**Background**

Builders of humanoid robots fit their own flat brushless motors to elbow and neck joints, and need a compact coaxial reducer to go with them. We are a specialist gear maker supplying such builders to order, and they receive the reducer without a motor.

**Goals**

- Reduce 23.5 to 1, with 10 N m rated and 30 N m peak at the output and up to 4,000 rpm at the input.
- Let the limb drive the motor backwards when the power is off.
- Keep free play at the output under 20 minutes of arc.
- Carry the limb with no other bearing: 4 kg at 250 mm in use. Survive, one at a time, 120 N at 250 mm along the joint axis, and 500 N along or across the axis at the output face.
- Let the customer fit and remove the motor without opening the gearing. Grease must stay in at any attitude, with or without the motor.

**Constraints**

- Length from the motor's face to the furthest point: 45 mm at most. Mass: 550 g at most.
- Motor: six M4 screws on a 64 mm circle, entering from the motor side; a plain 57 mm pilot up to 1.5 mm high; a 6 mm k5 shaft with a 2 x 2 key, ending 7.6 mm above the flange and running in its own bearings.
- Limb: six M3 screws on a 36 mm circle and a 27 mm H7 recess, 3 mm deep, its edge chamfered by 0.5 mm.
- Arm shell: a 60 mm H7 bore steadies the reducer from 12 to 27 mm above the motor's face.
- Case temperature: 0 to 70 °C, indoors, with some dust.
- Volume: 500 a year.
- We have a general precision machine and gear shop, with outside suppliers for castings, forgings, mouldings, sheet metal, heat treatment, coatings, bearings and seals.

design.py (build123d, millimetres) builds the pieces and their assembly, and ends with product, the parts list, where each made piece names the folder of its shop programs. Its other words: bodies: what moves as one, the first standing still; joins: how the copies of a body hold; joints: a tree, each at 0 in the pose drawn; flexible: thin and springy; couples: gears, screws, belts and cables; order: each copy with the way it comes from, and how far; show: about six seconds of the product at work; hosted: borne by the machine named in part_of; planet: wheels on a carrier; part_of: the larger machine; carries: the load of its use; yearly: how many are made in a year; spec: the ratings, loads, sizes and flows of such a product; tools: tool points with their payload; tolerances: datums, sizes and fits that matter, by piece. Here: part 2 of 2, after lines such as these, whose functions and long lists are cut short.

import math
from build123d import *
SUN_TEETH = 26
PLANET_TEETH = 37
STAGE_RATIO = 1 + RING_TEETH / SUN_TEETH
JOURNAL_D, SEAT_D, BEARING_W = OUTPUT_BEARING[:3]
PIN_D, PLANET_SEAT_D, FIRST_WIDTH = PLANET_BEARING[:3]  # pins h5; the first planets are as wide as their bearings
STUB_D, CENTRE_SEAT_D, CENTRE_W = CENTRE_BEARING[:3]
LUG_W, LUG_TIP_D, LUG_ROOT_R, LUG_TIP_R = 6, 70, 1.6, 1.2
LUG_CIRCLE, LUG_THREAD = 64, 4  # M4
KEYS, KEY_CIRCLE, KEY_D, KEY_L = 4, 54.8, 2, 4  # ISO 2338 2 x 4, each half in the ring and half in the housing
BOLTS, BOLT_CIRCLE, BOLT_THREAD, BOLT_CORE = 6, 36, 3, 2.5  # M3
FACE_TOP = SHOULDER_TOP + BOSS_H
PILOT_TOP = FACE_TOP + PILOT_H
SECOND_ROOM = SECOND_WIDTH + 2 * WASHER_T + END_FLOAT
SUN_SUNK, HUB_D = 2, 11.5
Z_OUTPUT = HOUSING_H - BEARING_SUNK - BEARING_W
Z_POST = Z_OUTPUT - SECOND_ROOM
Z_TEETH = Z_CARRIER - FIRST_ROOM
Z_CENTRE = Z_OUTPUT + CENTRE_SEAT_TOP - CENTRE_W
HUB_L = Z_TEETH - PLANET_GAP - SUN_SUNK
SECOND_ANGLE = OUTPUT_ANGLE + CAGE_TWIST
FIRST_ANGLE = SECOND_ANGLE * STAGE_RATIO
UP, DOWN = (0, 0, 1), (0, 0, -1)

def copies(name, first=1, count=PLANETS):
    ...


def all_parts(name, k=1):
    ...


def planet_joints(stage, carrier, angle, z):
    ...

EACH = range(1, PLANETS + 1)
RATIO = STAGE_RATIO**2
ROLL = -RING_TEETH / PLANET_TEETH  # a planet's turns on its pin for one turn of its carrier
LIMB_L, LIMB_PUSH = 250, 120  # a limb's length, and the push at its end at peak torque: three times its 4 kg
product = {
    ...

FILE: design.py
    "joints": [
        {"name": "input", "type": "hinge", "on": "housing", "moves": "input", "at": [0, 0, SUN_SUNK + HUB_L / 2], "axis": UP, "hosted": True},  # on the motor's shaft
        {"name": "output", "type": "hinge", "on": "housing", "moves": "output", "at": [0, 0, Z_OUTPUT + BEARING_W / 2], "axis": UP},
        {"name": "first carrier", "type": "hinge", "on": "output", "moves": "first carrier", "at": [0, 0, Z_CENTRE + CENTRE_W / 2], "axis": UP},
        *planet_joints("first", "first carrier", FIRST_ANGLE, Z_TEETH + FIRST_WIDTH / 2),
        *planet_joints("second", "output", SECOND_ANGLE, Z_POST + SECOND_ROOM / 2),
    ],
    "couples": [
        *[{"follows": f"first planet {k}", "drive": "input", "ratio": ROLL / STAGE_RATIO, "between": [f"First planet-{k}", "Input sun-1"], "planet": True} for k in EACH],
        {"follows": "first carrier", "drive": "first planet 1", "ratio": (1 - 1 / STAGE_RATIO) / ROLL, "between": ["First ring-1", "First planet-1"], "planet": True},
        *[{"follows": f"second planet {k}", "drive": "first carrier", "ratio": -SUN_TEETH / PLANET_TEETH, "between": [f"Second planet-{k}", "Second sun-1"], "planet": True} for k in EACH],
        {"follows": "output", "drive": "second planet 1", "ratio": 1 / ROLL, "between": ["Housing-1", "Second planet-1"], "planet": True},
    ],
    # It is sold without motor, brake, encoder or board, so it has no drives and no cables.
    "tools": [{"on": "Output carrier-1", "at": [0, 0, Z_OUTPUT + FACE_TOP], "payload_kg": 4}],  # in use it hangs at the end of a limb, whose tilting moment is among the loads
    "order": [
        {"put": ["Housing-1"]},
        {"group": "output carrier", "steps": [
            {"put": ["Output carrier-1"]},
            {"put": all_parts("Centre bearing"), "from": DOWN, "travel": 22},
            {"put": all_parts("Output bearing"), "from": DOWN, "travel": 18},
            {"put": copies("Cage post"), "from": DOWN, "travel": 18},
            {"put": copies("Output pin"), "from": DOWN, "travel": 15}]},
        {"put": ["@output carrier"], "from": UP, "travel": 25},  # pressed on the outer ring; no teeth meet yet
        {"put": copies("Thrust washer", 1), "from": DOWN, "travel": 28},
        {"put": copies("Needle cage"), "from": DOWN, "travel": 28},
        *[{"put": [copy], "from": DOWN, "travel": 28} for copy in copies("Second planet")],  # each is turned into the ring's teeth in full view
        {"put": copies("Thrust washer", 4), "from": DOWN, "travel": 20},
        {"put": ["Preload shim-1"], "from": DOWN, "travel": 20},
        {"group": "rear plate", "steps": [
            {"put": ["Rear plate-1"]},
            {"put": all_parts("Output bearing", 2), "from": UP, "travel": 10}]},
        {"put": ["@rear plate"], "from": DOWN, "travel": 20},  # it slides over the six tenons, and off again if the shim must be changed
        {"put": copies("Cage screw"), "from": DOWN, "travel": 25},
        *[{"group": f"first planet {k}", "steps": [
            {"put": [f"First planet-{k}"]},
            {"put": all_parts("Planet bearing", k), "from": UP, "travel": 10},
            {"put": [f"Headed pin-{k}"], "from": DOWN, "travel": 12},
            {"put": [f"Shim ring-{k}"], "from": UP, "travel": 8}]} for k in EACH],
        {"group": "first stage", "steps": [
            {"put": ["First carrier-1"]},
            {"put": ["Second sun-1"], "from": UP, "travel": 10},
            *[{"put": [f"@first planet {k}"], "from": DOWN, "travel": 10} for k in EACH]]},
        {"put": ["@first stage"], "from": DOWN, "travel": 38},  # the sun is 2.4 deep in mesh before its stub is pressed; a sleeve in the centre bore backs the inner ring
        {"put": ["First ring-1"], "from": DOWN, "travel": 15},  # it slides over the planets in full view, and is turned until the grooves meet
        {"put": copies("Ring key", 1, KEYS), "from": DOWN, "travel": 12},  # then gear grease fills a third of the free room; it is no piece
        {"group": "cover", "steps": [
            {"put": ["Input cover-1"]},
            {"put": ["Lip seal-1"], "from": UP, "travel": 8}]},
        {"put": ["@cover"], "from": DOWN, "travel": 10},
        {"put": ["Snap ring-1"], "from": DOWN, "travel": 10},  # squeezed by its eyes
        {"group": "input sun", "steps": [
            {"put": ["Input sun-1"]},
            {"put": ["Seal sleeve-1"], "from": DOWN, "travel": 8}]},
        {"put": ["@input sun"], "from": DOWN, "travel": 12},  # it shuts the seal, whose lip holds it until the motor is fitted
    ],
    "carries": [{"on": ["Output carrier-1"], "newtons": 500}],
    "show": [
        {"move": {"input": 200 * RATIO}, "seconds": 3.5, "steady": True},
        {"move": {"input": 80 * RATIO}, "seconds": 2.5, "steady": True},
    ],
    "spec": {
        "size": [None, LUG_TIP_D, Z_OUTPUT + PILOT_TOP],
        "grams": 430,
        "loads": [{"joint": "output", "newton_metres": 30},
                  *[{"on": "Output carrier-1", "newtons": 500, "way": way, "at": [0, 0, Z_OUTPUT + FACE_TOP]} for way in (UP, (1, 0, 0))],
                  {"on": "Output carrier-1", "newtons": LIMB_PUSH, "way": DOWN, "at": [LIMB_L, 0, Z_OUTPUT + FACE_TOP]}],
        "work": [{"drive": "input", "by": "motor", "out": "output", "travel": 360 / RATIO, "newtons": 30000, "rated": 1400}],  # N mm at peak, from the host's motor
        "mates": [["Output carrier-1", f"PCD {BOLT_CIRCLE}"], ["Housing-1", f"PCD {LUG_CIRCLE}"]],
    },
}
